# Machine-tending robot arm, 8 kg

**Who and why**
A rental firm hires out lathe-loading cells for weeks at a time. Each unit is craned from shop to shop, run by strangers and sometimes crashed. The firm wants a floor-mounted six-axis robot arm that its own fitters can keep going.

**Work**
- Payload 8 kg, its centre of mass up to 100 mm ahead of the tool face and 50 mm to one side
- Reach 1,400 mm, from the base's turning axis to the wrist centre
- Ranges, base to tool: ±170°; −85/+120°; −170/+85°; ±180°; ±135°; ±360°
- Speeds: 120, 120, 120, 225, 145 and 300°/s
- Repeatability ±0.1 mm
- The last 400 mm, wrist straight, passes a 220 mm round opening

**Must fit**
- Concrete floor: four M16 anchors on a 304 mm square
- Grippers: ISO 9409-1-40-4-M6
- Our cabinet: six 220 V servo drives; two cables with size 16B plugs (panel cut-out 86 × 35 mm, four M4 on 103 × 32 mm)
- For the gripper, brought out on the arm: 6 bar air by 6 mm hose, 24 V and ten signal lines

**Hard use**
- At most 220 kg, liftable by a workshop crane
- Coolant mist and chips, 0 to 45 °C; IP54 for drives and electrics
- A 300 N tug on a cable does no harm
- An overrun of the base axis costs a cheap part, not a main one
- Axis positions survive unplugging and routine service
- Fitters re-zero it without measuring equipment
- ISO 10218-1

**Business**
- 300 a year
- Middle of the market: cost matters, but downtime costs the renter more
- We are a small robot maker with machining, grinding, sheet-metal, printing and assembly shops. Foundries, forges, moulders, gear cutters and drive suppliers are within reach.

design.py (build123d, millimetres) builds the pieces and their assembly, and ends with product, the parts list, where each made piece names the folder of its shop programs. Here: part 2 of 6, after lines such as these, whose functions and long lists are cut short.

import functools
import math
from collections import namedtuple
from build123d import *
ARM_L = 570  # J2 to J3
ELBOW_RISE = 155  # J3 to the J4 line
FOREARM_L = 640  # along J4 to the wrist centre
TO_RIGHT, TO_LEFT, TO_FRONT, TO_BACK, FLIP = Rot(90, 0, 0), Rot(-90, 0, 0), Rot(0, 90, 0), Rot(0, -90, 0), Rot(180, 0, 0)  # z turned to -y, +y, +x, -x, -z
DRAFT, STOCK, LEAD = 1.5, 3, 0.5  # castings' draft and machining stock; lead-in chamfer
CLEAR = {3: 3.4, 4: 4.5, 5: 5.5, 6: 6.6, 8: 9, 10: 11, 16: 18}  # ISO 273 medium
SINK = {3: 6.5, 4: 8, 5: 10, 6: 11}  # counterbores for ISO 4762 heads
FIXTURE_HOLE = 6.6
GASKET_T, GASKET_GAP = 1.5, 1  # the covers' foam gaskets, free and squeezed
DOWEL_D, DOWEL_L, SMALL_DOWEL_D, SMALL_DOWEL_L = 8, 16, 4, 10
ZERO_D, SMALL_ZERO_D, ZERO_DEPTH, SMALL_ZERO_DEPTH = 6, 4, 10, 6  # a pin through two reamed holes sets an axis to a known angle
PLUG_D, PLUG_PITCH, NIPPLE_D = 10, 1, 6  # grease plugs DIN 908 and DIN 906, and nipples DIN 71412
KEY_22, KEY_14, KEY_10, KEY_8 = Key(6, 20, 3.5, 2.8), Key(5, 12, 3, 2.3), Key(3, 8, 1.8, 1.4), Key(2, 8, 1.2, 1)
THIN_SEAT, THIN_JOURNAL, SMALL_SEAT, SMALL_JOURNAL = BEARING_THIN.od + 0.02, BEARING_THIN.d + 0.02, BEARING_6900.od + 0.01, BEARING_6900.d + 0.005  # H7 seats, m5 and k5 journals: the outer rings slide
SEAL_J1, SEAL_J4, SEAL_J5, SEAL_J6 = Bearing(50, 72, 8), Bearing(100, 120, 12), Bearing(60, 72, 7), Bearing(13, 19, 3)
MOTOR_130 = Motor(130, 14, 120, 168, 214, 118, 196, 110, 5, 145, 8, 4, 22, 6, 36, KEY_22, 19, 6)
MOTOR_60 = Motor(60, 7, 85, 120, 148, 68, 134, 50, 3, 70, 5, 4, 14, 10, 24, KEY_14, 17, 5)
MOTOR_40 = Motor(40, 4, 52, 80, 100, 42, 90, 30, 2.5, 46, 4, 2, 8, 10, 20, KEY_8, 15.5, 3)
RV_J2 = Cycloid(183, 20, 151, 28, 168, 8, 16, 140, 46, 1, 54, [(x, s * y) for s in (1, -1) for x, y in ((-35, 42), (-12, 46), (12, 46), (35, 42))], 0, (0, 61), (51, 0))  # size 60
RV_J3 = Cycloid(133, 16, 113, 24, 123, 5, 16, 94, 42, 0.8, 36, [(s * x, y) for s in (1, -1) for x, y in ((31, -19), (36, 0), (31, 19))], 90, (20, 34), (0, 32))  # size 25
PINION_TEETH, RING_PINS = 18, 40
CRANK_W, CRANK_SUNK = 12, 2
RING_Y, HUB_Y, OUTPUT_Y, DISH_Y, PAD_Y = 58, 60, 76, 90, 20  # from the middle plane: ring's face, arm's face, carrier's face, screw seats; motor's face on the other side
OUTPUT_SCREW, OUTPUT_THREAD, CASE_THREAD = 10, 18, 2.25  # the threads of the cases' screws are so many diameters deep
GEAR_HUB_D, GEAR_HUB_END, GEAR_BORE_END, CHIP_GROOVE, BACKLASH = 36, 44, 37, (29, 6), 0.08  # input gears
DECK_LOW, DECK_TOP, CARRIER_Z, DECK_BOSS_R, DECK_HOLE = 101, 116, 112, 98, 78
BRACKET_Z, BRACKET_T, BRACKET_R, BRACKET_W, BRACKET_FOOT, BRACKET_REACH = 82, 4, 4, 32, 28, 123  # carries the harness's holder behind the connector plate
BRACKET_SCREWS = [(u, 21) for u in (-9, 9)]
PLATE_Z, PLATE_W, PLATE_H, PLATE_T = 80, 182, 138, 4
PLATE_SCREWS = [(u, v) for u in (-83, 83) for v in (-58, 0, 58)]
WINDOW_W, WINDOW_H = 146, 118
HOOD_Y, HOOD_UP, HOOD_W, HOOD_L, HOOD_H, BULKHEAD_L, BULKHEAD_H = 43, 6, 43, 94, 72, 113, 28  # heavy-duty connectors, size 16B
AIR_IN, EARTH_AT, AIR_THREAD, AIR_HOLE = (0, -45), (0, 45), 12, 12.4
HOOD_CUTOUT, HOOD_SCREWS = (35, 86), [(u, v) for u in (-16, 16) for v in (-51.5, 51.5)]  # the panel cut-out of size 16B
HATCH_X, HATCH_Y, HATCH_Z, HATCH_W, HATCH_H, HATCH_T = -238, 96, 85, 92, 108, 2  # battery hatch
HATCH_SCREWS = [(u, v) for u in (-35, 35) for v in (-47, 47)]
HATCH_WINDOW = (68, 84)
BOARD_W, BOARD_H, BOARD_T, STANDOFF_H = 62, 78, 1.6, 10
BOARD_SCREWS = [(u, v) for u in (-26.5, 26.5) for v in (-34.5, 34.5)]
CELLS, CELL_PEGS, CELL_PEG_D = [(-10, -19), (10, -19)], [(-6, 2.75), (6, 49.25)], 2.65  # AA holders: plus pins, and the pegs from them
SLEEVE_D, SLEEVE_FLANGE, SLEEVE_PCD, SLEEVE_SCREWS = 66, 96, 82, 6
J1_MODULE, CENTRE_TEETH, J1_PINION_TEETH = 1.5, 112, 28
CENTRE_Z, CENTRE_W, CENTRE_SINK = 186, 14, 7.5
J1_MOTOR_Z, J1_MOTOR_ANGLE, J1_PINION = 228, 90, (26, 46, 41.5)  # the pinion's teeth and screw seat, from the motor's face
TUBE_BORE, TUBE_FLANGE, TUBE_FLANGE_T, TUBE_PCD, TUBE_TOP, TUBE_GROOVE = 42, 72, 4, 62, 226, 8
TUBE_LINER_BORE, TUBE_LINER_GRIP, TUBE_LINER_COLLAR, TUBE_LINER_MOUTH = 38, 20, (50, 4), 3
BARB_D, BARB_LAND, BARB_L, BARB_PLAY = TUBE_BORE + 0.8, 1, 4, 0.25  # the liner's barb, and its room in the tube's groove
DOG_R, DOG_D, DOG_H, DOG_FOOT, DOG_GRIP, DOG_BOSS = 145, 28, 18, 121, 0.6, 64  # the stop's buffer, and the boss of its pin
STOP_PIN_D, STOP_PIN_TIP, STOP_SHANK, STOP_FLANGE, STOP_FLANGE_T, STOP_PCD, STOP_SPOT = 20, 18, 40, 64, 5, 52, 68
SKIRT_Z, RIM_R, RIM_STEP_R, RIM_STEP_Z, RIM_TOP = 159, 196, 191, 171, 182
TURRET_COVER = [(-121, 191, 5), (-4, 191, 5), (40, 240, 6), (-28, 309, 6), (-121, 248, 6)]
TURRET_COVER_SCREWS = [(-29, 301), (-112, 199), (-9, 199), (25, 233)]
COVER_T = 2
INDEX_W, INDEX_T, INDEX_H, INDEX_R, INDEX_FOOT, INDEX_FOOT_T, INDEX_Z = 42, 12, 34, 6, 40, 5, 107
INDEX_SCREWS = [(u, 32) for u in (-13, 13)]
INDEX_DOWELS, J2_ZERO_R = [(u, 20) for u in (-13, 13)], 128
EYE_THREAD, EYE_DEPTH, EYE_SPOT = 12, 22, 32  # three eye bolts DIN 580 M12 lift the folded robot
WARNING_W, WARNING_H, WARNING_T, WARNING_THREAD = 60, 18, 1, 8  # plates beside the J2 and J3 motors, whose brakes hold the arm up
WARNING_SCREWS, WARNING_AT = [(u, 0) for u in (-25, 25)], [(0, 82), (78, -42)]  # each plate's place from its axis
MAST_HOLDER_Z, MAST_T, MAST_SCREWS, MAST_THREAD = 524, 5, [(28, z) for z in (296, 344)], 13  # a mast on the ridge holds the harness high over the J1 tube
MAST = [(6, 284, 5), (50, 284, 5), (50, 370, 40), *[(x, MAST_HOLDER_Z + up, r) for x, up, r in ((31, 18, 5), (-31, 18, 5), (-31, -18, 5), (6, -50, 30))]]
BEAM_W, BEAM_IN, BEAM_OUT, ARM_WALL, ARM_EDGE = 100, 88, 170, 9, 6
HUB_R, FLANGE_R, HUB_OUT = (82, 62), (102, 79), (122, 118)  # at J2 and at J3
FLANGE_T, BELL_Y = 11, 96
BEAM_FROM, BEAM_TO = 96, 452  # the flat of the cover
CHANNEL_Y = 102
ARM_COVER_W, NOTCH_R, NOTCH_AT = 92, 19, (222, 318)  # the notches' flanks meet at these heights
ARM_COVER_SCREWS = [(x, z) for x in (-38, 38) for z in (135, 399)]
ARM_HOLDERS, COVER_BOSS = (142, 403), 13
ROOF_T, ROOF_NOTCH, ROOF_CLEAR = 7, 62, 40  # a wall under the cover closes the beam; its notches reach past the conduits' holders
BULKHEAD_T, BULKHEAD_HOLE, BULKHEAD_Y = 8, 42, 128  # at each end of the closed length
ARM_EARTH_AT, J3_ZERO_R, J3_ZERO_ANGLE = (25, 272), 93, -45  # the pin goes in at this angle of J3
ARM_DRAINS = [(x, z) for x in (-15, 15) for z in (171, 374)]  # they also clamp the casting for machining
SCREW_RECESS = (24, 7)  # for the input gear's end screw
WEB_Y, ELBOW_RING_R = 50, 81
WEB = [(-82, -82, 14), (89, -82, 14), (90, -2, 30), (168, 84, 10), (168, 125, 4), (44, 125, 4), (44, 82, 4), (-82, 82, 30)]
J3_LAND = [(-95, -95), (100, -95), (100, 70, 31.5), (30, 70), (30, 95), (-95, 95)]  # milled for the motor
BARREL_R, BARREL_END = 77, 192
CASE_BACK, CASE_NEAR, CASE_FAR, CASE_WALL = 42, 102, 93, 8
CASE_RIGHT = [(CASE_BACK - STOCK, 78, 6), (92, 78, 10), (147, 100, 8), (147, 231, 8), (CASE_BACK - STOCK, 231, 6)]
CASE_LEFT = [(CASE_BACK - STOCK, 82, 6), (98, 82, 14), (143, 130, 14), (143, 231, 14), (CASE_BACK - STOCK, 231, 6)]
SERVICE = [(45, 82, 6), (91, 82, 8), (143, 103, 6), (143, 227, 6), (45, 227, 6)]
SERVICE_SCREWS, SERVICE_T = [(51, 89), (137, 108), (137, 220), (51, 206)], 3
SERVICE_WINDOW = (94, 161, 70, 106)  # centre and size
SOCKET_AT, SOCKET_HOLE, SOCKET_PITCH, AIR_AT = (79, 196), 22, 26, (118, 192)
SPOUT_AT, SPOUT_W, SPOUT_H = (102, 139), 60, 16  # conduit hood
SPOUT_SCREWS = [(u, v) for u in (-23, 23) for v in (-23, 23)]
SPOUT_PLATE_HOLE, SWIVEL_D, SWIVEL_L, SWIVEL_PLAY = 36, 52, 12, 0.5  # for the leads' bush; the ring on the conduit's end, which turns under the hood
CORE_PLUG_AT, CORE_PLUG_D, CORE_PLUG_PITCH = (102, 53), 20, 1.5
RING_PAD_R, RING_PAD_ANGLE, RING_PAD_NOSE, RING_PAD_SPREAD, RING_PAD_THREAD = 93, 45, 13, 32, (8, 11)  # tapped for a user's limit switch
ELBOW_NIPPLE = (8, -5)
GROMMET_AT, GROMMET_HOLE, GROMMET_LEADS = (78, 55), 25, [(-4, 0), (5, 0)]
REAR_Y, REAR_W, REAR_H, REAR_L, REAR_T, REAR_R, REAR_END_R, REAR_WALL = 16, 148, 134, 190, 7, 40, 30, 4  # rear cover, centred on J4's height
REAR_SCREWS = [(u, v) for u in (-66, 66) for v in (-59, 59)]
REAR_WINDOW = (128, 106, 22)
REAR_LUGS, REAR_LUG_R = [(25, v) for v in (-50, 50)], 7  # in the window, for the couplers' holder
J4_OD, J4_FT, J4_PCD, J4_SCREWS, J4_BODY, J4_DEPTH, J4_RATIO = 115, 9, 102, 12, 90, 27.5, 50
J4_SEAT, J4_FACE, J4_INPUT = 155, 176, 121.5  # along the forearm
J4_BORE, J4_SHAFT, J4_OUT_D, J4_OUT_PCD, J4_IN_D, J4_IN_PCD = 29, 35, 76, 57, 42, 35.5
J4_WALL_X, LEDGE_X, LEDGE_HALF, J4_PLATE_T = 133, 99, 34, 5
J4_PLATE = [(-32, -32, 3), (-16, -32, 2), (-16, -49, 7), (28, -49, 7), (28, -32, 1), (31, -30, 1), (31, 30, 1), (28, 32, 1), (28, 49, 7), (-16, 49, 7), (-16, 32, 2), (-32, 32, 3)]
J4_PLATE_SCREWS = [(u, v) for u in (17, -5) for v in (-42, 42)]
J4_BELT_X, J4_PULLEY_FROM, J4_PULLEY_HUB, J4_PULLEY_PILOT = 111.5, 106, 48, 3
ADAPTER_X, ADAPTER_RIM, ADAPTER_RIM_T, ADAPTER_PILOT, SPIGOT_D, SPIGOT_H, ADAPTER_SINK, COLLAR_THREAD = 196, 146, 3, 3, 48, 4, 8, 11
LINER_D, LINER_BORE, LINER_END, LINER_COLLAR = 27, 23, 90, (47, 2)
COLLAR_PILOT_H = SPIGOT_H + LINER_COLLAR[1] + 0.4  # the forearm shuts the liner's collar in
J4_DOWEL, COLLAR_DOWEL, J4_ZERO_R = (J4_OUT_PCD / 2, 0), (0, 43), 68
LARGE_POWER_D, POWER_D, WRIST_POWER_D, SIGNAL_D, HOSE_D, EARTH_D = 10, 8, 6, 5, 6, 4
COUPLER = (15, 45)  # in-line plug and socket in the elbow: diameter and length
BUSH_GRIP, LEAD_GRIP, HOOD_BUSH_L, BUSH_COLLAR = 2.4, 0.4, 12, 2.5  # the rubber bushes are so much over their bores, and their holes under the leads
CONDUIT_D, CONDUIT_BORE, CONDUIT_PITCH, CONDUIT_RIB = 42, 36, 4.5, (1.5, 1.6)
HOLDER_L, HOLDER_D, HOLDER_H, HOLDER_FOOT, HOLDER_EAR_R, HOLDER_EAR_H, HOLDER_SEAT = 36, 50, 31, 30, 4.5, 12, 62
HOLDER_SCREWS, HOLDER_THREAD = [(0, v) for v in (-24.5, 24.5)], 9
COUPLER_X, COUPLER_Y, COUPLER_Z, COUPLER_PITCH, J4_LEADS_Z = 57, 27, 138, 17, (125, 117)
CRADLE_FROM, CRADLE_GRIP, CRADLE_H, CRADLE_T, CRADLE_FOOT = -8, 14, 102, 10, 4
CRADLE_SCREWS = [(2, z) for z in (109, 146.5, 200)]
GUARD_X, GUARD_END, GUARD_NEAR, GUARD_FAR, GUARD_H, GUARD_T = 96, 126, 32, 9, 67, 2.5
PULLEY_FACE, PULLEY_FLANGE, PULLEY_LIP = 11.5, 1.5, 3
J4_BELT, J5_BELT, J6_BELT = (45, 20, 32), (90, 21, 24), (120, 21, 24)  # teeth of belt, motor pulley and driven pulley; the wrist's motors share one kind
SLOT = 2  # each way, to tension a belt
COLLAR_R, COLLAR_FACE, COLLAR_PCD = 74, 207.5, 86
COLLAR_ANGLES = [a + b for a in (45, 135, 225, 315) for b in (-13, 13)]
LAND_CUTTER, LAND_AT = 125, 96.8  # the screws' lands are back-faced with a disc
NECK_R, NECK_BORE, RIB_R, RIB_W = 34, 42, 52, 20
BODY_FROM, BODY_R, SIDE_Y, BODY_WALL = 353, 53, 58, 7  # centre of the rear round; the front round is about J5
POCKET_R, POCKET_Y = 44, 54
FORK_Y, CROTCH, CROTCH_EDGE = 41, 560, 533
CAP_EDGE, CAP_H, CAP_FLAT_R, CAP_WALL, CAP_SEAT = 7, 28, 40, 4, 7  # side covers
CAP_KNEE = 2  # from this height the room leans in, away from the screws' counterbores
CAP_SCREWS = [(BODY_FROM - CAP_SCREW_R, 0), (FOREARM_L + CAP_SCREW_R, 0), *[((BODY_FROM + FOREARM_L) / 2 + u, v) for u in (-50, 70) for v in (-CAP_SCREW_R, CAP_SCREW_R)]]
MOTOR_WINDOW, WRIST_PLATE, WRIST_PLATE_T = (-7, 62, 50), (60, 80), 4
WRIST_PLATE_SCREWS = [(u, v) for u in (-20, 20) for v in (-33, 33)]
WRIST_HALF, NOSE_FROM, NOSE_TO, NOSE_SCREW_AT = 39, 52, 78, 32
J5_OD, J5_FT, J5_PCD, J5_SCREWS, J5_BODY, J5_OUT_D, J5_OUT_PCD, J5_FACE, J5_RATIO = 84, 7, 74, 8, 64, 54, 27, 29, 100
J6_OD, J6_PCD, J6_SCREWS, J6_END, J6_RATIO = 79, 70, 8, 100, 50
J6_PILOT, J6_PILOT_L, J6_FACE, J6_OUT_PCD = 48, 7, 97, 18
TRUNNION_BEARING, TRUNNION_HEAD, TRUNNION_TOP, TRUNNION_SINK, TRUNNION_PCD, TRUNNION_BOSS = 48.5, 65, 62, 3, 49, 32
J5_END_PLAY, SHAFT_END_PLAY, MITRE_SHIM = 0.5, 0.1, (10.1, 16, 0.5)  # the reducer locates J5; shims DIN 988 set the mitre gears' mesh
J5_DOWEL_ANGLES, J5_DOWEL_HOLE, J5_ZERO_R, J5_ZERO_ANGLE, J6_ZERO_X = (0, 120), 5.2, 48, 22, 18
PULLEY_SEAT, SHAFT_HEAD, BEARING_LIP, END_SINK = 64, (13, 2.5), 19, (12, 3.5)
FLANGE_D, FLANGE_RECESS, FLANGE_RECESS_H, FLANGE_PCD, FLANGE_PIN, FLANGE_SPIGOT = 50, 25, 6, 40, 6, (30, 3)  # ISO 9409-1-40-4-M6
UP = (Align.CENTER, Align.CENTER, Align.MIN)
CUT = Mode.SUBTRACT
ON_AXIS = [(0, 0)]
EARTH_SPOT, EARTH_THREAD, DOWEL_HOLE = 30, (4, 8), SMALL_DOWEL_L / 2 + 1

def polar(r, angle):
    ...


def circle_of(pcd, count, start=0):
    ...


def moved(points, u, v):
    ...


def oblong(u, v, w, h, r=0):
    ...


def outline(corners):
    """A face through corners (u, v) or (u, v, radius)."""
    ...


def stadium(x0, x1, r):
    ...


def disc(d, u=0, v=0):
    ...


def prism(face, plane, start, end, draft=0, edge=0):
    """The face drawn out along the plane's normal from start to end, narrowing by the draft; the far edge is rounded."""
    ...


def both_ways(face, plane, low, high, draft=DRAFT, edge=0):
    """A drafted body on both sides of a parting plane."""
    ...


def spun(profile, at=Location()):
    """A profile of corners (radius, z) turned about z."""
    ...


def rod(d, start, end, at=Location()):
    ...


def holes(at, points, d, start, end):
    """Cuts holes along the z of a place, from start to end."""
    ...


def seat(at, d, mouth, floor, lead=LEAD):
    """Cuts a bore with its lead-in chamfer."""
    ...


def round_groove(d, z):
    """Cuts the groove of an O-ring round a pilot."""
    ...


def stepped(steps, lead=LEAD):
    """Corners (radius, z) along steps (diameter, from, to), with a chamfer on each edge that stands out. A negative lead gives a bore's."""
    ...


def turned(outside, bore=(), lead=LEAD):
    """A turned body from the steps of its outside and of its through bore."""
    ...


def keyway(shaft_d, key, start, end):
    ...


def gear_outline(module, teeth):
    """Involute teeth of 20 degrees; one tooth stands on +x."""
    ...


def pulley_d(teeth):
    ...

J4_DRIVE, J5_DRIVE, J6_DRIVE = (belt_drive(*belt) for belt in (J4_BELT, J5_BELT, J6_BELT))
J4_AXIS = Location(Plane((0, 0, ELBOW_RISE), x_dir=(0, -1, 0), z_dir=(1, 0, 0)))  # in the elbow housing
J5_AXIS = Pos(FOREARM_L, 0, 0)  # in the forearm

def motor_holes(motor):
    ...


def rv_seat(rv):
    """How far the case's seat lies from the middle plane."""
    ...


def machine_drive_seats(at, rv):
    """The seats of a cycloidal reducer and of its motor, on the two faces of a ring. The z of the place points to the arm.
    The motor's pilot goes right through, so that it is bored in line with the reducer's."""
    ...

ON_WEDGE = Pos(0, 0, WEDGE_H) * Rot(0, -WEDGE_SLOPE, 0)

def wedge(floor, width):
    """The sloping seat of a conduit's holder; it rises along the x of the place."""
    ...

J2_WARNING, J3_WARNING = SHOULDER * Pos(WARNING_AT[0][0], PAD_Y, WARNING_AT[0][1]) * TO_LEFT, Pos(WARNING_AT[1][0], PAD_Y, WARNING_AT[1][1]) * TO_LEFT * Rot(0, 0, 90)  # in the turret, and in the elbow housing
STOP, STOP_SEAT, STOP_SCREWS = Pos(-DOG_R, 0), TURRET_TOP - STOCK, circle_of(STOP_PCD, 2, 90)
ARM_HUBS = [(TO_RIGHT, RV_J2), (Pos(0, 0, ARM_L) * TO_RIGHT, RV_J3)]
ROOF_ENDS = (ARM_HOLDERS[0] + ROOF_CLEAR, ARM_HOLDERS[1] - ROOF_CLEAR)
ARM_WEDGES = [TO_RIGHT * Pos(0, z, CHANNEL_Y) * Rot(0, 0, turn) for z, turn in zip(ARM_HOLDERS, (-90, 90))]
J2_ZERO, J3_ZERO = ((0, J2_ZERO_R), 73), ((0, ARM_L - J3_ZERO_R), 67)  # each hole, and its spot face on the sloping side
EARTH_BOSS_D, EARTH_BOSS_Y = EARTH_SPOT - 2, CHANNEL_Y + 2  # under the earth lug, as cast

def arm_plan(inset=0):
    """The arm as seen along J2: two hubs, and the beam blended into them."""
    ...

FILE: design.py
@functools.cache
def arm_skin():
    inner, outer, low, high = -HUB_Y - 2, -BEAM_OUT - STOCK, -HUB_R[0] - 20, ARM_L + HUB_R[1] + 20
    side = [(inner, low), (inner, FLANGE_R[0] + 9, 20), (-BEAM_IN, 170, 80), (-BEAM_IN, ARM_L - 155, 80), (inner, ARM_L - FLANGE_R[1] - 9, 20), (inner, high),
            (-HUB_OUT[1], high), (-HUB_OUT[1], ARM_L - 22, 70), (outer, BEAM_TO + 10, 25), (outer, BEAM_FROM - 10, 25), (-HUB_OUT[0], 14, 70), (-HUB_OUT[0], low)]
    with BuildPart() as skin:
        add(prism(arm_plan(), Plane.XZ, 0, 200))
        add(both_ways(outline(side), Plane.YZ, -110, 110, 1), mode=Mode.INTERSECT)
        fillet([e for e in skin.edges() if abs(e.center().X) > 1 and e.bounding_box().size.Z > 1], ARM_EDGE)
        for (at, rv), hub, flange in zip(ARM_HUBS, HUB_R, FLANGE_R):
            add(spun([(0, HUB_Y - STOCK), (flange, HUB_Y - STOCK), (flange, HUB_Y + FLANGE_T, 4), (hub + 3, HUB_Y + FLANGE_T + 5, 14), (hub - 2, BELL_Y + 6), (0, BELL_Y + 6)], at))
    return skin.part


@functools.cache
def arm_room():
    """The cable channel with its roof and bulkheads, the dishes of the screws, and the carriers' recesses."""
    wide, leg, notch = BEAM_W, BEAM_W / 2 - ARM_WALL, ROOF_NOTCH / 2
    side = [(notch, ROOF_ENDS[0], 6), (notch, ARM_COVER_SCREWS[0][1] - 12, 20), (leg, BEAM_FROM - 4, 4), (wide, BEAM_FROM - 8), (wide, BEAM_TO + 8), (leg, BEAM_TO + 4, 4), (notch, ARM_COVER_SCREWS[1][1] + 12, 20), (notch, ROOF_ENDS[1], 6)]
    bulkhead = outline(oblong(0, -BEAM_OUT + BEAM_W / 2 - 5, wide, BEAM_W - 10)) - disc(BULKHEAD_HOLE, 0, -BULKHEAD_Y)
    with BuildPart() as room:
        add(prism(arm_plan(ARM_WALL), Plane.XZ, BEAM_OUT + 10, CHANNEL_Y - 2, 0, 5))
        add(prism(outline(side + [(-x, *rest) for x, *rest in side[::-1]]), Plane.XZ, BEAM_OUT - ROOF_T, BEAM_OUT + 10), mode=CUT)
        add([prism(bulkhead, Plane.XY, z, z + way * BULKHEAD_T) for z, way in zip(ROOF_ENDS, (1, -1))], mode=CUT)
        for (at, rv), hub in zip(ARM_HUBS, HUB_R):
            add(spun([(0, DISH_Y + 2), (hub - ARM_WALL - 2, DISH_Y + 2, 3), (hub - ARM_WALL - 1, CHANNEL_Y + 8), (0, CHANNEL_Y + 8)], at))
            add(rod(rv.output - 2 * STOCK, HUB_Y - 10, OUTPUT_Y - STOCK, at))
        holes(TO_RIGHT, ARM_COVER_SCREWS, COVER_BOSS, DISH_Y, BEAM_OUT + STOCK)
        holes(TO_RIGHT, [ARM_EARTH_AT], EARTH_BOSS_D, DISH_Y, EARTH_BOSS_Y)
        add([wedge(at, BEAM_W) for at in ARM_WEDGES], mode=CUT)
    return room.part


DISH_D = [2 * (hub - ARM_WALL - 4) for hub in HUB_R]


def make_lower_arm():
    with BuildPart() as arm:
        add(arm_skin())
        add(arm_room(), mode=CUT)
        split(bisect_by=Plane.XZ.offset(HUB_Y))
        split(bisect_by=Plane.XZ.offset(BEAM_OUT), keep=Keep.BOTTOM)
        for (at, rv), dish in zip(ARM_HUBS, DISH_D):
            seat(at, rv.output, HUB_Y, OUTPUT_Y, 1)
            holes(at, [(0, 0)], SCREW_RECESS[0], OUTPUT_Y, OUTPUT_Y + SCREW_RECESS[1])
            holes(at, [(0, 0)], dish, DISH_Y, BEAM_OUT)
            holes(at, rv.bolts, CLEAR[OUTPUT_SCREW], OUTPUT_Y, DISH_Y)
            holes(at, [rv.dowel], DOWEL_D, OUTPUT_Y, OUTPUT_Y + DOWEL_L / 2 + 1)
            holes(at, [rv.plug], PLUG_D, OUTPUT_Y, DISH_Y)
        holes(TO_RIGHT, ARM_DRAINS, FIXTURE_HOLE, HUB_Y, CHANNEL_Y)
        holes(TO_RIGHT, ARM_COVER_SCREWS, 5, BEAM_OUT, BEAM_OUT - 10)
        holes(TO_RIGHT, [ARM_EARTH_AT], EARTH_SPOT, CHANNEL_Y, BEAM_OUT)
        for at in ARM_WEDGES:
            holes(at * ON_WEDGE, HOLDER_SCREWS, 4, 1, -HOLDER_THREAD)
        holes(TO_RIGHT, [ARM_EARTH_AT], EARTH_THREAD[0], CHANNEL_Y, CHANNEL_Y - EARTH_THREAD[1])
        for (p, spot), end in ((J2_ZERO, J2_ZERO[1] + ZERO_DEPTH), (J3_ZERO, CHANNEL_Y)):
            holes(TO_RIGHT, [p], 2 * ZERO_D, HUB_Y, spot)
            holes(TO_RIGHT, [p], ZERO_D, spot, end)
    return arm.part


REAR = Location(Plane((CASE_BACK, REAR_Y, ELBOW_RISE), x_dir=(0, -1, 0), z_dir=(-1, 0, 0)))
J4_MOTOR = J4_AXIS * Pos(-J4_DRIVE.centres, 0, LEDGE_X - J4_PLATE_T)
J4_LEDGE = (6 - J4_DRIVE.centres, 0, 50, 100)  # the milled seat of the motor plate: centre, width, height
J4_PUSH_OFF = circle_of(J4_PCD, 3, 180)  # to push the reducer out of its pilot
J4_SEAL_X = BARREL_END - SEAL_J4.w - 0.5
J3_NIPPLE = Pos(*ELBOW_NIPPLE, WEB[0][1]) * FLIP
RING_PAD_AT, WEB_ZERO = polar(RING_PAD_R, RING_PAD_ANGLE), polar(J3_ZERO_R, J3_ZERO_ANGLE - 90)


@functools.cache
def elbow_skin():
    pad = [polar(ELBOW_RING_R - 2, RING_PAD_ANGLE - RING_PAD_SPREAD), (*polar(RING_PAD_R + 1.3 * RING_PAD_NOSE, RING_PAD_ANGLE), RING_PAD_NOSE), polar(ELBOW_RING_R - 2, RING_PAD_ANGLE + RING_PAD_SPREAD)]
    with BuildPart() as skin:
        add(prism(outline(WEB), Plane.XZ, 0, WEB_Y, DRAFT, 3.5))
        add(prism(outline(WEB), Plane.XZ, 0, -PAD_Y - STOCK, DRAFT))
        add(prism(disc(2 * ELBOW_RING_R), Plane.XZ, WEB_Y - 10, RING_Y + STOCK, DRAFT))
        add(prism(outline(pad), Plane.XZ, WEB_Y - 10, RING_Y - 0.5, DRAFT))
        add(prism(outline(CASE_RIGHT), Plane.XZ, 0, CASE_NEAR + 2, 1))
        add(prism(outline(CASE_LEFT), Plane.XZ, 0, -CASE_FAR, 1, 5))
        add(spun([(0, 120), (BARREL_R - 4, 120), (BARREL_R - 4, 140), (BARREL_R + 1, 170, 10), (BARREL_R, BARREL_END + STOCK), (0, BARREL_END + STOCK)], J4_AXIS))
        add(spun([(0, RING_Y + STOCK), (RV_J3.od / 2 - 1, RING_Y + STOCK), (RV_J3.od / 2 - 2, rv_seat(RV_J3) + STOCK), (RV_J3.pilot / 2 - STOCK, rv_seat(RV_J3) + STOCK), (RV_J3.pilot / 2 - STOCK - 1, 12), (0, 12)], TO_RIGHT), mode=CUT)
    return skin.part


@functools.cache
def elbow_room():
    """The room of the J4 motor and the cables, with its three openings"""
    back, low, top = CASE_BACK + CASE_WALL + 2, 92, 221
    with BuildPart() as room:
        add(prism(outline([(back, low, 6), (96, low, 10), (J4_WALL_X, 112, 6), (J4_WALL_X, top, 6), (back, top, 6)]), Plane.XZ, -10, CASE_NEAR - 10))
        ledge = [(back, low, 6), (LEDGE_X - 2, low, 4), (LEDGE_X - 2, ELBOW_RISE - LEDGE_HALF), (120, ELBOW_RISE - LEDGE_HALF, 4), (J4_WALL_X, ELBOW_RISE - 20, 4), (J4_WALL_X, ELBOW_RISE + LEDGE_HALF, 4), (LEDGE_X - 2, ELBOW_RISE + LEDGE_HALF), (LEDGE_X - 2, top, 4), (back, top, 6)]
        add(prism(outline(ledge), Plane.XZ, 0, CASE_WALL - CASE_FAR))
        add(prism(outline([(70, 100), (70, 62, 6), (96, 24, 6), (126, 60, 6), (126, 112), (100, 112)]), Plane.XZ, -PAD_Y + CASE_WALL, WEB_Y - 10))
        lugs = [outline(oblong(u, v + math.copysign(REAR_LUG_R, v), 2 * REAR_LUG_R, 4 * REAR_LUG_R, REAR_LUG_R)) for u, v in REAR_LUGS]
        add(prism(outline(oblong(0, 0, *REAR_WINDOW)) - lugs, Plane(REAR), -20, 12))
        add(prism(outline(oblong(*SERVICE_WINDOW, 8)), Plane.XZ, CASE_NEAR - 20, CASE_NEAR + 12))
        add(spun([(0, 110), (J4_BODY / 2 + 2, 110), (J4_BODY / 2 + 2, J4_WALL_X), (J4_BODY / 2 - STOCK, J4_WALL_X), (J4_BODY / 2 - STOCK, J4_SEAT + STOCK), (J4_OD / 2 - 2, J4_SEAT + STOCK), (J4_OD / 2 - 2, BARREL_END + 12), (0, BARREL_END + 12)], J4_AXIS))
    return room.part


def make_elbow_housing():
    with BuildPart() as housing:
        add(elbow_skin())
        add(elbow_room(), mode=CUT)
        # J3: both faces of the web, reducer and motor
        add(rod(2 * ELBOW_RING_R + 2, RING_Y, RING_Y + 5, TO_RIGHT), mode=CUT)
        add(prism(outline(J3_LAND), Plane.XZ, -PAD_Y, -PAD_Y - 5), mode=CUT)
        machine_drive_seats(TO_RIGHT, RV_J3)
        holes(J3_NIPPLE, [(0, 0)], NIPPLE_D, 1, -10)
        holes(J3_NIPPLE, [(0, 0)], NIPPLE_D - 1, 0, -34)
        holes(TO_RIGHT, [CORE_PLUG_AT], CORE_PLUG_D, WEB_Y - 11, WEB_Y)
        holes(TO_RIGHT, [CORE_PLUG_AT], CORE_PLUG_D + 7, WEB_Y - 1, WEB_Y)
        holes(TO_RIGHT, [RING_PAD_AT], RING_PAD_THREAD[0], RING_Y, RING_Y - RING_PAD_THREAD[1])
        holes(TO_RIGHT, [WEB_ZERO], ZERO_D, WEB_Y, WEB_Y - ZERO_DEPTH)
        holes(J3_WARNING, WARNING_SCREWS, 3, 0, -WARNING_THREAD)
        # J4: reducer, seal and motor plate
        split(bisect_by=Plane.YZ.offset(BARREL_END), keep=Keep.BOTTOM)
        seat(J4_AXIS, SEAL_J4.od, BARREL_END, J4_SEAL_X, 1)
        holes(J4_AXIS, [(0, 0)], J4_OD + 2, BARREL_END, J4_SEAT)
        seat(J4_AXIS, J4_BODY, J4_SEAT, J4_WALL_X - 1)
        holes(J4_AXIS, circle_of(J4_PCD, J4_SCREWS, 15), 4, J4_SEAT, J4_SEAT - 9)
        holes(J4_AXIS, J4_PUSH_OFF, FIXTURE_HOLE, J4_SEAT, J4_WALL_X - 8)
        holes(J4_AXIS, [(-J4_ZERO_R, 0)], ZERO_D, BARREL_END, BARREL_END - ZERO_DEPTH)
        add(prism(outline(oblong(*J4_LEDGE, 6)), Plane(J4_AXIS), LEDGE_X, LEDGE_X - 3), mode=CUT)
        holes(J4_MOTOR, J4_PLATE_SCREWS, 5, J4_PLATE_T, J4_PLATE_T + 10)
        # covers and cables
        add(prism(outline(oblong(0, 10, 2 * REAR_W, REAR_H + 24)), Plane(REAR), 0, 5), mode=CUT)
        holes(REAR, REAR_SCREWS, 5, 0, -14)
        holes(REAR, REAR_LUGS, 4, 0, -14)
        split(bisect_by=Plane.XZ.offset(CASE_NEAR), keep=Keep.BOTTOM)
        holes(TO_RIGHT, SERVICE_SCREWS, 4, CASE_NEAR, CASE_NEAR - 10)
        holes(Location(), [GROMMET_AT], GROMMET_HOLE, 75, 100)
    return housing.part


@functools.cache
def rear_cover_skin():
    with BuildPart() as skin:
        add(prism(outline(oblong(0, 0, REAR_W, REAR_H, 8)), Plane.XY, -2, REAR_T, DRAFT))
        add(prism(outline(oblong(0, 0, REAR_W - 4, REAR_H - 4, REAR_R)), Plane.XY, 0, REAR_L, 2, REAR_END_R))
    return skin.part


REAR_MOUTH = oblong(0, 0, REAR_W - 3 - 2 * REAR_WALL, REAR_H - 3 - 2 * REAR_WALL, REAR_R - REAR_WALL)


@functools.cache
def rear_cover_room():
    return prism(outline(REAR_MOUTH), Plane.XY, -12, REAR_L - REAR_WALL, 2, REAR_END_R - REAR_WALL)


def make_rear_cover():
    with BuildPart() as cover:
        add(rear_cover_skin())
        add(rear_cover_room(), mode=CUT)
        split(bisect_by=Plane.XY)
        holes(Location(), REAR_SCREWS, CLEAR[5], 0, REAR_T)
    return cover.part


COLLAR = TO_FRONT * Rot(0, 0, 90)  # about J4, with x across the forearm
COLLAR_HOLES = [polar(COLLAR_PCD / 2, a) for a in COLLAR_ANGLES]
WRIST_MOTORS = [(TO_RIGHT, FOREARM_L - J5_DRIVE.centres), (TO_LEFT, FOREARM_L - J6_DRIVE.centres)]  # side, and place along the forearm
J5_HOLES, J5_ZERO = circle_of(J5_PCD, J5_SCREWS, 180 / J5_SCREWS), polar(J5_ZERO_R, J5_ZERO_ANGLE)
POCKET_ENDS = (FOREARM_L, FOREARM_L - 2 * POCKET_R - 4)  # the left pocket stops short of the trunnion's bearing
J5_BEARING_FLOOR = TRUNNION_BEARING - J5_END_PLAY


@functools.cache
def forearm_skin():
    end = FOREARM_L + BODY_R + 10
    with BuildPart() as collar:
        add(rod(2 * COLLAR_R, ADAPTER_X - 9, COLLAR_FACE + 9, COLLAR))
        add(both_ways(outline(oblong((ADAPTER_X + COLLAR_FACE) / 2 - 0.5, 0, COLLAR_FACE - ADAPTER_X + 5.6, 200)), Plane.XY, -90, 90, 1), mode=Mode.INTERSECT)
    cross = [(RIB_R, -RIB_W / 2, 9), (RIB_R, RIB_W / 2, 9), (NECK_R - 3, RIB_W / 2 + 1, 6), (NECK_R - 9, NECK_R - 9, 18), (RIB_W / 2 + 1, NECK_R - 3, 6)]
    cross = [(*polar(math.hypot(u, v), math.degrees(math.atan2(v, u)) + turn), r) for turn in (0, 90, 180, 270) for u, v, r in cross]
    with BuildPart() as gap:
        add(prism(outline([(CROTCH_EDGE - 4, -BODY_R - 8), (end, -BODY_R - 8), (end, BODY_R + 8), (CROTCH_EDGE - 4, BODY_R + 8), (CROTCH, 0, 30)]), Plane.XZ, -SIDE_Y, SIDE_Y))
        add(prism(outline([(-FORK_Y - 1.2, -70), (FORK_Y + 1.2, -70), (FORK_Y, 0), (FORK_Y + 1.2, 70), (-FORK_Y - 1.2, 70), (-FORK_Y, 0)]), Plane.YZ, 0, end), mode=Mode.INTERSECT)
    with BuildPart() as skin:
        add(prism(stadium(BODY_FROM, FOREARM_L, BODY_R), Plane.XZ, -SIDE_Y - 9, SIDE_Y + 9))
        add(both_ways(outline(oblong(500, 0, 500, 2 * (SIDE_Y + STOCK))), Plane.XY, -60, 60, 1), mode=Mode.INTERSECT)
        add(gap.part, mode=CUT)
        add(prism(outline(cross), Plane(COLLAR), COLLAR_FACE - 3, BODY_FROM - 5))
        add(collar.part)
    return skin.part


@functools.cache
def forearm_room():
    """Neck, motor box, belt pockets and windows"""
    half, web = BODY_R - BODY_WALL, POCKET_Y - BODY_WALL
    box = [(BODY_FROM - half + 1, -half, half - 3), (CROTCH_EDGE - 5, -half, 4), (CROTCH - 9, 0, 24), (CROTCH_EDGE - 5, half, 4), (BODY_FROM - half + 1, half, half - 3)]
    with BuildPart() as room:
        add(prism(outline(box), Plane.XZ, -web + 1, web - 1))
        add(rod(NECK_BORE, ADAPTER_X - 12, BODY_FROM - 20, COLLAR))
        for (side, x), end in zip(WRIST_MOTORS, POCKET_ENDS):
            add(prism(stadium(BODY_FROM, end, POCKET_R - 1.5), Plane(side), POCKET_Y + 2, SIDE_Y + 12))
            add(prism(outline(oblong(x + MOTOR_WINDOW[0], 0, *MOTOR_WINDOW[1:], 5)), Plane.XZ, -SIDE_Y, SIDE_Y))
            add(rod(J5_BODY - 2 * STOCK, 0, SIDE_Y + 12, J5_AXIS * side))
    return room.part


def make_forearm():
    right, left = J5_AXIS * TO_RIGHT, J5_AXIS * TO_LEFT
    with BuildPart() as forearm:
        add(forearm_skin())
        add(forearm_room(), mode=CUT)
        split(bisect_by=Plane.YZ.offset(ADAPTER_X))
        seat(COLLAR, SPIGOT_D, ADAPTER_X, ADAPTER_X + COLLAR_PILOT_H)
        holes(COLLAR, circle_of(2 * LAND_AT, 4, 45), LAND_CUTTER, COLLAR_FACE, COLLAR_FACE + 4)
        holes(COLLAR, COLLAR_HOLES, CLEAR[8], ADAPTER_X, COLLAR_FACE)
        holes(COLLAR, [COLLAR_DOWEL], SMALL_DOWEL_D + 0.02, ADAPTER_X, ADAPTER_X + DOWEL_HOLE)
        holes(COLLAR, [(J4_ZERO_R, 0)], ZERO_D, ADAPTER_X, COLLAR_FACE + 4)
        for (side, x), end in zip(WRIST_MOTORS, POCKET_ENDS):
            add(prism(outline(oblong(500, 0, 420, 120)), Plane(side), SIDE_Y, SIDE_Y + 5), mode=CUT)
            add(prism(stadium(BODY_FROM, end, POCKET_R), Plane(side), POCKET_Y, SIDE_Y), mode=CUT)
            holes(side, CAP_SCREWS, 4, SIDE_Y, SIDE_Y - 11)
            holes(side, moved(WRIST_PLATE_SCREWS, x, 0), 4, POCKET_Y, POCKET_Y - BODY_WALL - 2)
        seat(right, J5_BODY, POCKET_Y, 0)
        holes(right, J5_HOLES, 3, POCKET_Y, FORK_Y - 1)
        seat(left, THIN_SEAT, SIDE_Y, J5_BEARING_FLOOR)
        seat(left, SEAL_J5.od, J5_BEARING_FLOOR, 0)
        holes(left, [J5_ZERO], SMALL_ZERO_D, SIDE_Y, 0)
    return forearm.part


CAP_MID = (BODY_FROM + FOREARM_L) / 2
CAP_HALF = FOREARM_L - CAP_MID
CAP_HOLES = moved(CAP_SCREWS, -CAP_MID, 0)


@functools.cache
def side_cover_skin():
    bevel = math.degrees(math.atan2(BODY_R - 0.3 - CAP_FLAT_R, CAP_H - CAP_EDGE))
    with BuildPart() as skin:
        add(prism(stadium(-CAP_HALF, CAP_HALF, BODY_R), Plane.XY, -2, CAP_EDGE, math.degrees(math.atan2(0.3, CAP_EDGE + 2))))
        add(prism(stadium(-CAP_HALF, CAP_HALF, BODY_R - 0.3), Plane.XY, CAP_EDGE, CAP_H, bevel, 4))
    return skin.part

@functools.cache
def side_cover_room():
    with BuildPart() as room:
        add(prism(stadium(-CAP_HALF, CAP_HALF, POCKET_R - 0.5), Plane.XY, -12, CAP_KNEE))
        add(prism(stadium(-CAP_HALF, CAP_HALF, POCKET_R - 0.5), Plane.XY, CAP_KNEE, CAP_H - CAP_WALL, 22, 3))
    return room.part


def make_side_cover():
    with BuildPart() as cover:
        add(side_cover_skin())
        add(side_cover_room(), mode=CUT)
        split(bisect_by=Plane.XY)
        holes(Location(), CAP_HOLES, CLEAR[4], 0, CAP_H)
        holes(Location(), CAP_HOLES, SINK[4], CAP_SEAT, CAP_H)
    return cover.part


# ---------------------------------------------------------------- sheet pieces

HERE = Location()
STANDOFF_HOLE = 4.2
HOOD_PLACES = [(HOOD_Y, HOOD_UP), (-HOOD_Y, HOOD_UP)]  # power, signals
HOOD_HOLES = [p for at in HOOD_PLACES for p in moved(HOOD_SCREWS, *at)]
BRACKET_HOLES = moved(BRACKET_SCREWS, 0, BRACKET_Z - PLATE_Z)
SPOUT_HOLES = moved(SPOUT_SCREWS, *SPOUT_AT)
SOCKET_SCREWS = moved([(u * SOCKET_PITCH / 2, v * SOCKET_PITCH / 2) for u in (-1, 1) for v in (-1, 1)], *SOCKET_AT)


def slots(points, d):
    return [stadium(-SLOT, SLOT, d / 2).moved(Pos(*p)) for p in points]


def connector_plate_blank():
    with BuildSketch() as blank:
        RectangleRounded(PLATE_W, PLATE_H, 5)
        with Locations(*HOOD_PLACES):
            RectangleRounded(*HOOD_CUTOUT, 3, mode=CUT)
        with Locations(*PLATE_SCREWS):
            Circle(CLEAR[5] / 2, mode=CUT)
        with Locations(AIR_IN):
            Circle(AIR_HOLE / 2, mode=CUT)
    return blank.face()


def make_connector_plate():
    with BuildPart() as plate:
        extrude(connector_plate_blank(), PLATE_T, dir=(0, 0, 1))
        holes(HERE, [*HOOD_HOLES, EARTH_AT], 4, 0, PLATE_T)
        holes(HERE, BRACKET_HOLES, 5, 0, PLATE_T)
    return plate.part


BRACKET_BEND = BRACKET_R + BRACKET_T
BRACKET_TAPS, MAST_TAPS = moved(HOLDER_SCREWS, BRACKET_REACH, 0), [(v, MAST_HOLDER_Z + u) for u, v in HOLDER_SCREWS]


def bracket_plan(start):
    """A strip that widens to the holder's seat."""
    near, far = BRACKET_REACH - HOLDER_L / 2, BRACKET_REACH + HOLDER_L / 2
    side = [(start, BRACKET_W / 2, 0), (near - 6, BRACKET_W / 2, 5), (near + 9, HOLDER_SEAT / 2, 5), (far, HOLDER_SEAT / 2, 5)]
    return outline([(x, -y, r) for x, y, r in side] + side[::-1])


def make_harness_bracket():
    """Comes out of the base with the connector plate, so that the leads are clamped in the open"""
    angle = [(0, BRACKET_FOOT), (0, 0, BRACKET_BEND), (BRACKET_FOOT, 0), (BRACKET_FOOT, BRACKET_T), (BRACKET_T, BRACKET_T, BRACKET_R), (BRACKET_T, BRACKET_FOOT)]
    with BuildPart() as bracket:
        add(prism(outline(angle), Plane.XZ, -BRACKET_W / 2, BRACKET_W / 2))
        add(prism(bracket_plan(BRACKET_BEND), Plane.XY, 0, BRACKET_T))
        holes(Location(Plane.YZ), BRACKET_SCREWS, CLEAR[5], 0, BRACKET_T)
        holes(HERE, BRACKET_TAPS, 4, 0, BRACKET_T)
    return bracket.part


def harness_mast_blank():
    with BuildSketch() as blank:
        add(outline(MAST))
        with Locations(*MAST_SCREWS):
            Circle(CLEAR[6] / 2, mode=CUT)
    return blank.face()


def make_harness_mast():
    with BuildPart() as mast:
        extrude(harness_mast_blank(), MAST_T, dir=(0, 0, 1))
        holes(HERE, MAST_TAPS, 4, 0, MAST_T)
    return mast.part


def battery_hatch_blank():
    with BuildSketch() as blank:
        RectangleRounded(HATCH_W, HATCH_H, 5)
        with Locations(*HATCH_SCREWS):
            Circle(CLEAR[4] / 2, mode=CUT)
    return blank.face()


def make_battery_hatch():
    with BuildPart() as hatch:
        extrude(battery_hatch_blank(), HATCH_T, dir=(0, 0, 1))
        holes(HERE, BOARD_SCREWS, STANDOFF_HOLE, 0, HATCH_T)
    return hatch.part


def make_battery_board():
    with BuildPart() as board:
        Box(BOARD_W, BOARD_H, BOARD_T, align=UP)
        holes(HERE, BOARD_SCREWS, 3.2, 0, BOARD_T)
        holes(HERE, [peg for cell in CELLS for peg in moved(CELL_PEGS, *cell)], CELL_PEG_D, 0, BOARD_T)
    return board.part


def turret_cover_blank():
    with BuildSketch() as blank:
        add(outline(TURRET_COVER))
        with Locations(*TURRET_COVER_SCREWS):
            Circle(CLEAR[5] / 2, mode=CUT)
    return blank.face()


def make_turret_cover():
    with BuildPart() as cover:
        extrude(turret_cover_blank(), COVER_T, dir=(0, 0, 1))
    return cover.part


def arm_cover_blank():
    half, leg = ARM_COVER_W / 2, ARM_COVER_W / 2 - 8
    with BuildSketch() as blank:
        add(outline([(-half, BEAM_FROM, 3), (-leg, BEAM_FROM, 3), (0, NOTCH_AT[0], NOTCH_R + 6), (leg, BEAM_FROM, 3), (half, BEAM_FROM, 3),
                     (half, BEAM_TO, 3), (leg, BEAM_TO, 3), (0, NOTCH_AT[1], NOTCH_R + 6), (-leg, BEAM_TO, 3), (-half, BEAM_TO, 3)]))
        with Locations(*ARM_COVER_SCREWS):
            Circle(CLEAR[5] / 2, mode=CUT)
    return blank.face()


def make_arm_cover():
    with BuildPart() as cover:
        extrude(arm_cover_blank(), COVER_T, dir=(0, 0, 1))
    return cover.part


def service_plate_blank():
    with BuildSketch() as blank:
        add(outline(SERVICE))
        with Locations(SPOUT_AT):
            Circle(SPOUT_PLATE_HOLE / 2, mode=CUT)
        with Locations(AIR_AT):
            Circle(AIR_HOLE / 2, mode=CUT)
        with Locations(SOCKET_AT):
            Circle(SOCKET_HOLE / 2, mode=CUT)
        with Locations(*SERVICE_SCREWS):
            Circle(CLEAR[4] / 2, mode=CUT)
    return blank.face()


def make_service_plate():
    with BuildPart() as plate:
        extrude(service_plate_blank(), SERVICE_T, dir=(0, 0, 1))
        holes(HERE, SOCKET_SCREWS, 3, 0, SERVICE_T)
        holes(HERE, SPOUT_HOLES, 4, 0, SERVICE_T)
    return plate.part


def j4_motor_plate_blank():
    with BuildSketch() as blank:
        add(outline(J4_PLATE))
        Circle(MOTOR_60.pilot / 2 + 0.15, mode=CUT)
        add(slots(J4_PLATE_SCREWS, CLEAR[5]), mode=CUT)
    return blank.face()


def make_j4_motor_plate():
    with BuildPart() as plate:
        extrude(j4_motor_plate_blank(), J4_PLATE_T, dir=(0, 0, 1))
        holes(HERE, motor_holes(MOTOR_60), MOTOR_60.screw, 0, J4_PLATE_T)
    return plate.part


def wrist_motor_plate_blank():
    with BuildSketch() as blank:
        RectangleRounded(*WRIST_PLATE, 4)
        Circle(MOTOR_40.pilot / 2 + 0.15, mode=CUT)
        add(slots(WRIST_PLATE_SCREWS, CLEAR[4]), mode=CUT)
    return blank.face()


def make_wrist_motor_plate():
    with BuildPart() as plate:
        extrude(wrist_motor_plate_blank(), WRIST_PLATE_T, dir=(0, 0, 1))
        holes(HERE, motor_holes(MOTOR_40), MOTOR_40.screw, 0, WRIST_PLATE_T)
    return plate.part


# Gaskets, drawn at their free thickness: the corners of outside and window, and the screw holes
Gasket = namedtuple("Gasket", "outside window screws hole")
CONNECTOR_GASKET = Gasket(oblong(0, 0, PLATE_W, PLATE_H, 5), oblong(0, 0, WINDOW_W, WINDOW_H, 10), PLATE_SCREWS, CLEAR[5])
HATCH_GASKET = Gasket(oblong(0, 0, HATCH_W, HATCH_H, 5), oblong(0, 0, HATCH_WINDOW[0], HATCH_WINDOW[1] - 2, 4), HATCH_SCREWS, CLEAR[4])
SERVICE_GASKET = Gasket(SERVICE, oblong(*SERVICE_WINDOW, 8), SERVICE_SCREWS, CLEAR[4])
REAR_GASKET = Gasket(oblong(0, 0, REAR_W, REAR_H, 8), REAR_MOUTH, REAR_SCREWS, CLEAR[5])
SIDE_GASKET = Gasket(*[oblong(0, 0, 2 * (CAP_HALF + r), 2 * r, r) for r in (BODY_R, POCKET_R - 1)], CAP_HOLES, CLEAR[4])


def gasket(sizes):
    with BuildPart() as frame:
        with BuildSketch():
            add(outline(sizes.outside))
            add(outline(sizes.window), mode=CUT)
            with Locations(*sizes.screws):
                Circle(sizes.hole / 2, mode=CUT)
        extrude(amount=GASKET_T, dir=(0, 0, 1))
    return frame.part


def make_connector_gasket():
    return gasket(CONNECTOR_GASKET)


def make_hatch_gasket():
    return gasket(HATCH_GASKET)


def make_service_gasket():
    return gasket(SERVICE_GASKET)


def make_rear_gasket():
    return gasket(REAR_GASKET)


def make_side_gasket():
    return gasket(SIDE_GASKET)


def make_conduit_hood():
    """Shuts in the ring on the upper conduit's end, which turns in it as J3 rolls the conduit."""
    with BuildPart() as hood:
        with BuildSketch():
            RectangleRounded(SPOUT_W, SPOUT_W, 7)
        extrude(amount=SPOUT_H)
        fillet(hood.faces().sort_by(Axis.Z)[-1].edges(), 3)
        seat(HERE, CONDUIT_D + 1, SPOUT_H, 0, 1)
        seat(HERE, SWIVEL_D + SWIVEL_PLAY, 0, SWIVEL_L + SWIVEL_PLAY)
        holes(HERE, SPOUT_SCREWS, CLEAR[4], 0, SPOUT_H)
    return hood.part


# Each lead in the couplers' holder, with its diameter and its way to the rear: power and encoder of J4, of J5 and of J6
CRADLE_WAYS = [[(d, Pos(COUPLER_X, -COUPLER_Y, z) * TO_BACK) for d, z in zip((WRIST_POWER_D, SIGNAL_D), heights)]
               for heights in (J4_LEADS_Z, *[(COUPLER_Z + k * COUPLER_PITCH, COUPLER_Z + (k + 2) * COUPLER_PITCH) for k in (0, 1)])]
CRADLE_L = COUPLER_X - CRADLE_FROM


def coupler_steps(play=0):
    d, length = COUPLER
    ends = [-play, 0.15 * length - play, 0.4 * length - play, 0.6 * length + play, 0.85 * length + play, length + play]
    return [(d - less + 2 * play, start, end) for less, start, end in zip((4, 1.5, 0, 1.5, 4), ends, ends[1:])]


def add_cradle(side, screw_hole):
    """One half of the block that shuts the couplers in and squeezes each lead behind them."""
    length = CASE_BACK - CRADLE_FROM
    add(prism(outline(oblong(CRADLE_FROM + length / 2, ELBOW_RISE, length, CRADLE_H)), Plane.XZ, COUPLER_Y, COUPLER_Y + side * CRADLE_T))
    for k, pair in enumerate(CRADLE_WAYS):
        for d, at in pair:
            seat(at, d - 2 * LEAD_GRIP, CRADLE_L, 0, 1)
            holes(at, ON_AXIS, d + 1, 0, CRADLE_L - CRADLE_GRIP)
            if k:
                add([rod(*step, at) for step in coupler_steps(0.1)], mode=CUT)
    holes(TO_RIGHT, CRADLE_SCREWS, screw_hole, COUPLER_Y, COUPLER_Y + side * CRADLE_T)


def make_coupler_holder():
    """Its guard reaches through the rear window and round the J4 pulley, and walls the leads off from the belt"""
    back, t, low = CRADLE_T - COUPLER_Y, GUARD_T, ELBOW_RISE - GUARD_H / 2
    wall = [(CASE_BACK, back), (GUARD_X, back), (GUARD_X, GUARD_FAR), (GUARD_X + t, GUARD_FAR), (GUARD_X + t, -GUARD_NEAR, 2), (GUARD_END, -GUARD_NEAR),
            (GUARD_END, -GUARD_NEAR - t), (GUARD_X, -GUARD_NEAR - t, 2 + t), (GUARD_X, back - t, 3), (CASE_BACK, back - t)]
    rib = [(CASE_BACK - 25, back), (CASE_BACK, back / 3), (GUARD_X, GUARD_FAR), (GUARD_END, GUARD_FAR), (GUARD_END, -GUARD_NEAR), (GUARD_X + t, -GUARD_NEAR), (GUARD_X + t, back)]
    with BuildPart() as holder:
        add_cradle(-1, 2.3)
        add(prism(outline(wall), Plane.XY, low, low + GUARD_H))
        add([prism(outline(rib), Plane.XY, z, z + t) for z in (low, low + GUARD_H - t)])
        add([prism(outline(oblong(u + 3, v, 2 * REAR_LUG_R + 6, 10, 2)), Plane(REAR), 0, CRADLE_FOOT) for u, v in REAR_LUGS])
        holes(REAR, REAR_LUGS, CLEAR[4], 0, CRADLE_FOOT)
        holes(J4_AXIS, ON_AXIS, LINER_D + 3, GUARD_X - 1, GUARD_END)
    return holder.part


def make_coupler_cap():
    with BuildPart() as cap:
        add_cradle(1, CLEAR[3])
    return cap.part


INDEX_FRONT = [(-INDEX_W / 2, 0), (INDEX_W / 2, 0), (INDEX_W / 2, INDEX_H, INDEX_R), (-INDEX_W / 2, INDEX_H, INDEX_R)]
INDEX_ZERO = (0, J2_ZERO_R - INDEX_Z)


def make_index_block():
    """With the lower arm upright, a pin goes through it into the arm."""
    with BuildPart() as block:
        add(prism(outline(oblong(0, INDEX_FOOT / 2, INDEX_W, INDEX_FOOT)), Plane.XY, 0, INDEX_FOOT_T))
        add(prism(outline(INDEX_FRONT), Plane.XZ, 0, -INDEX_T))
        holes(HERE, INDEX_SCREWS, CLEAR[5], 0, INDEX_FOOT_T)
        holes(HERE, INDEX_DOWELS, SMALL_DOWEL_D + 0.02, 0, INDEX_FOOT_T)
        holes(TO_RIGHT, [INDEX_ZERO], ZERO_D, 0, -INDEX_T)
    return block.part


# ---------------------------------------------------------------- turned pieces: the steps (diameter, from, to) of outside and bore, then the other features

SLIP = 0.03  # off a pilot's diameter, the middle of H7 on h6
CENTRE_HOLES, TUBE_HOLES = circle_of(SLEEVE_PCD, SLEEVE_SCREWS), circle_of(TUBE_PCD, 4, 45)
J4_OUT_HOLES, J4_IN_HOLES = circle_of(J4_OUT_PCD, J4_SCREWS, 15), circle_of(J4_IN_PCD, 6)
J5_OUT_HOLES, TRUNNION_HOLES = circle_of(J5_OUT_PCD, 6, 30), circle_of(TRUNNION_PCD, 6, 30)
J6_HOLES, J6_OUT_HOLES = circle_of(J6_PCD, J6_SCREWS, 180 / J6_SCREWS), circle_of(J6_OUT_PCD, 6)
NOSE_HOLES = [(u * NOSE_SCREW_AT, v * NOSE_SCREW_AT) for u in (-1, 1) for v in (-1, 1)]
TOOL_HOLES, TOOL_PIN = circle_of(FLANGE_PCD, 4, 45), (FLANGE_PCD / 2, 0)
J5_DOWELS, J6_DOWEL = [polar(J5_OUT_PCD / 2, a) for a in J5_DOWEL_ANGLES], (-FLANGE_PCD / 2, 0)

TUBE_STEPS = [(TUBE_FLANGE, CARRIER_Z - TUBE_FLANGE_T, CARRIER_Z), (SEAL_J1.d - SLIP, CARRIER_Z, TUBE_TOP)], [(TUBE_BORE, CARRIER_Z - TUBE_FLANGE_T, TUBE_TOP)]
TUBE_END = CARRIER_Z - TUBE_FLANGE_T
BARB_FROM = TUBE_END + TUBE_LINER_GRIP
BARB_TO = BARB_FROM + BARB_L
BARB_GROOVE = (BARB_D + 2 * BARB_PLAY, BARB_FROM - BARB_PLAY, BARB_TO)


def make_cable_tube():
    with BuildPart() as tube:
        add(turned(*TUBE_STEPS, 1))
        round_groove(SEAL_J1.d, CARRIER_Z + TUBE_GROOVE)
        holes(HERE, ON_AXIS, *BARB_GROOVE)
        holes(HERE, TUBE_HOLES, CLEAR[4], 0, CARRIER_Z)
    return tube.part


TUBE_LINER_STEPS = ([(TUBE_LINER_COLLAR[0], TUBE_END - TUBE_LINER_COLLAR[1], TUBE_END), (TUBE_BORE + 0.08, TUBE_END, BARB_FROM),
                     (BARB_D, BARB_FROM, BARB_FROM + BARB_LAND), (TUBE_BORE - 0.5, BARB_TO - LEAD, BARB_TO), (TUBE_BORE - 1, BARB_TO + 1, TUBE_TOP)],
                    [(TUBE_LINER_BORE, TUBE_END - TUBE_LINER_COLLAR[1], TUBE_TOP)])


def make_j1_liner():
    """Keeps the twisting harness off the steel; its lower mouth is flared, and its upper one lies under the turret's rubber bush.
    As it is pressed home, a ramped barb snaps into the tube's groove, and keeps it up when cold has loosened the fit."""
    outside, bore = TUBE_LINER_STEPS
    with BuildPart() as liner:
        add(spun(stepped(outside) + (stepped(bore, -TUBE_LINER_MOUTH)[:2] + stepped(bore, -LEAD)[2:])[::-1]))
    return liner.part


STOP_TOP = STOP_SEAT + STOP_FLANGE_T
STOP_PIN_STEPS = [(STOP_PIN_TIP, DOG_FOOT, DOG_FOOT + DOG_H), (STOP_PIN_D, DOG_FOOT + DOG_H, SKIRT_Z), (STOP_SHANK - SLIP, SKIRT_Z, STOP_SEAT), (STOP_FLANGE, STOP_SEAT, STOP_TOP)]


def make_stop_pin():
    """Left soft: in an overrun at full speed its neck bends, at about 21 kN, which the base's lug bears twice over. After an overrun
    it is drawn up out of the deck by an eye bolt, looked at and replaced; the buffer and a bent tip pass the shank's bore."""
    with BuildPart() as pin:
        add(turned(STOP_PIN_STEPS))
        holes(HERE, STOP_SCREWS, CLEAR[5], STOP_SEAT, STOP_TOP)
        holes(HERE, ON_AXIS, EYE_THREAD, STOP_TOP, STOP_TOP - EYE_DEPTH)
    return pin.part


CENTRE_STEPS = [(J1_MODULE * (CENTRE_TEETH + 2), 0, CENTRE_W)], [(SLEEVE_D, 0, CENTRE_W)]


def make_centre_gear():
    with BuildPart() as gear:
        extrude(gear_outline(J1_MODULE, CENTRE_TEETH), CENTRE_W, dir=(0, 0, 1))
        add(spun([(0, 0), *stepped(CENTRE_STEPS[1], -LEAD), (0, CENTRE_W)]), mode=CUT)
        holes(HERE, CENTRE_HOLES, CLEAR[5], 0, CENTRE_W)
        holes(HERE, CENTRE_HOLES, SINK[5], CENTRE_W - CENTRE_SINK, CENTRE_W)
    return gear.part


InputGear = namedtuple("InputGear", "module teeth start end shank screw_seat")  # along the motor's shaft, from its face
CRANK_END = PAD_Y + OUTPUT_Y - CRANK_SUNK
J1_GEAR = InputGear(J1_MODULE, J1_PINION_TEETH, J1_PINION[0], J1_PINION[1], None, J1_PINION[2])
J2_GEAR, J3_GEAR = (InputGear(rv.module, PINION_TEETH, CRANK_END - CRANK_W - 1, CRANK_END + 1, shank, CRANK_END + 1) for rv, shank in ((RV_J2, 15), (RV_J3, 12)))


def input_gear_steps(gear):
    hub = [(GEAR_HUB_D, MOTOR_130.shoulder, GEAR_HUB_END), (gear.shank, GEAR_HUB_END, gear.start)] if gear.shank else [(GEAR_HUB_D, MOTOR_130.shoulder, gear.start)]
    sink = [(SINK[6], gear.screw_seat, gear.end)] if gear.screw_seat < gear.end else []
    return [*hub, (gear.module * (gear.teeth + 2), gear.start, gear.end)], [(MOTOR_130.shaft, MOTOR_130.shoulder, GEAR_BORE_END), (CLEAR[6], GEAR_BORE_END, gear.screw_seat), *sink]


def input_gear(gear):
    """Keyed on the motor's shaft and drawn onto its shoulder by an end screw."""
    outside, bore = input_gear_steps(gear)
    with BuildPart() as part:
        add(spun([(0, outside[0][1]), *stepped(outside)[:-4], (0, gear.start)]))
        add(prism(gear_outline(gear.module, gear.teeth), Plane.XY, gear.start, gear.end))
        seat(HERE, *bore[0])
        for d, start, end in [*bore[1:], (CHIP_GROOVE[0], GEAR_BORE_END - CHIP_GROOVE[1], GEAR_BORE_END)]:
            holes(HERE, [(0, 0)], d, start, end)
        keyway(MOTOR_130.shaft, MOTOR_130.key, MOTOR_130.shoulder, GEAR_BORE_END - CHIP_GROOVE[1])
    return part.part


def make_j1_pinion():
    return input_gear(J1_GEAR)


def make_j2_input_gear():
    return input_gear(J2_GEAR)


def make_j3_input_gear():
    return input_gear(J3_GEAR)


Pulley = namedtuple("Pulley", "teeth outside bore grooves key")
PULLEY_END, SHAFT_END = PULLEY_SEAT + 14, POCKET_Y + MOTOR_40.end
PULLEY_BOSS, WASHER_Z = (13, PULLEY_SEAT, PULLEY_SEAT + 1), PULLEY_END - END_SINK[1]
WRIST_PULLEY_BORE = [(MOTOR_40.shaft, PULLEY_SEAT, WASHER_Z), (END_SINK[0], WASHER_Z, PULLEY_END)]


def flanged(teeth, flange_from, teeth_to):
    """Steps of a pulley's flange and teeth. Each pulley of a pair has one flange, on opposite sides."""
    return [(pulley_d(teeth) + 2 * PULLEY_LIP, flange_from, flange_from + PULLEY_FLANGE), (pulley_d(teeth), flange_from + PULLEY_FLANGE, teeth_to)]


def flanged_outward(teeth, start):
    return [(pulley_d(teeth), start, start + PULLEY_FACE), (pulley_d(teeth) + 2 * PULLEY_LIP, start + PULLEY_FACE, start + PULLEY_FACE + PULLEY_FLANGE)]


J4_PULLEY_END, J4_FLANGE_END = MOTOR_60.end + 0.5, J4_PULLEY_FROM + PULLEY_FACE + PULLEY_FLANGE
J4_MOTOR_PULLEY = Pulley(J4_BELT[1], flanged(J4_BELT[1], MOTOR_60.shoulder, J4_PULLEY_END), [(MOTOR_60.shaft, MOTOR_60.shoulder, J4_PULLEY_END)], 1, KEY_14)
J4_INPUT_PULLEY = Pulley(J4_BELT[2], [*flanged_outward(J4_BELT[2], J4_PULLEY_FROM), (J4_PULLEY_HUB, J4_FLANGE_END, J4_INPUT + J4_PULLEY_PILOT)],
                         [(J4_BORE, J4_PULLEY_FROM, J4_INPUT), (J4_IN_D, J4_INPUT, J4_INPUT + J4_PULLEY_PILOT)], 0, None)
WRIST_MOTOR_PULLEY = Pulley(J5_BELT[1], [PULLEY_BOSS, *flanged(J5_BELT[1], PULLEY_BOSS[2], PULLEY_END)], WRIST_PULLEY_BORE, 2, KEY_8)
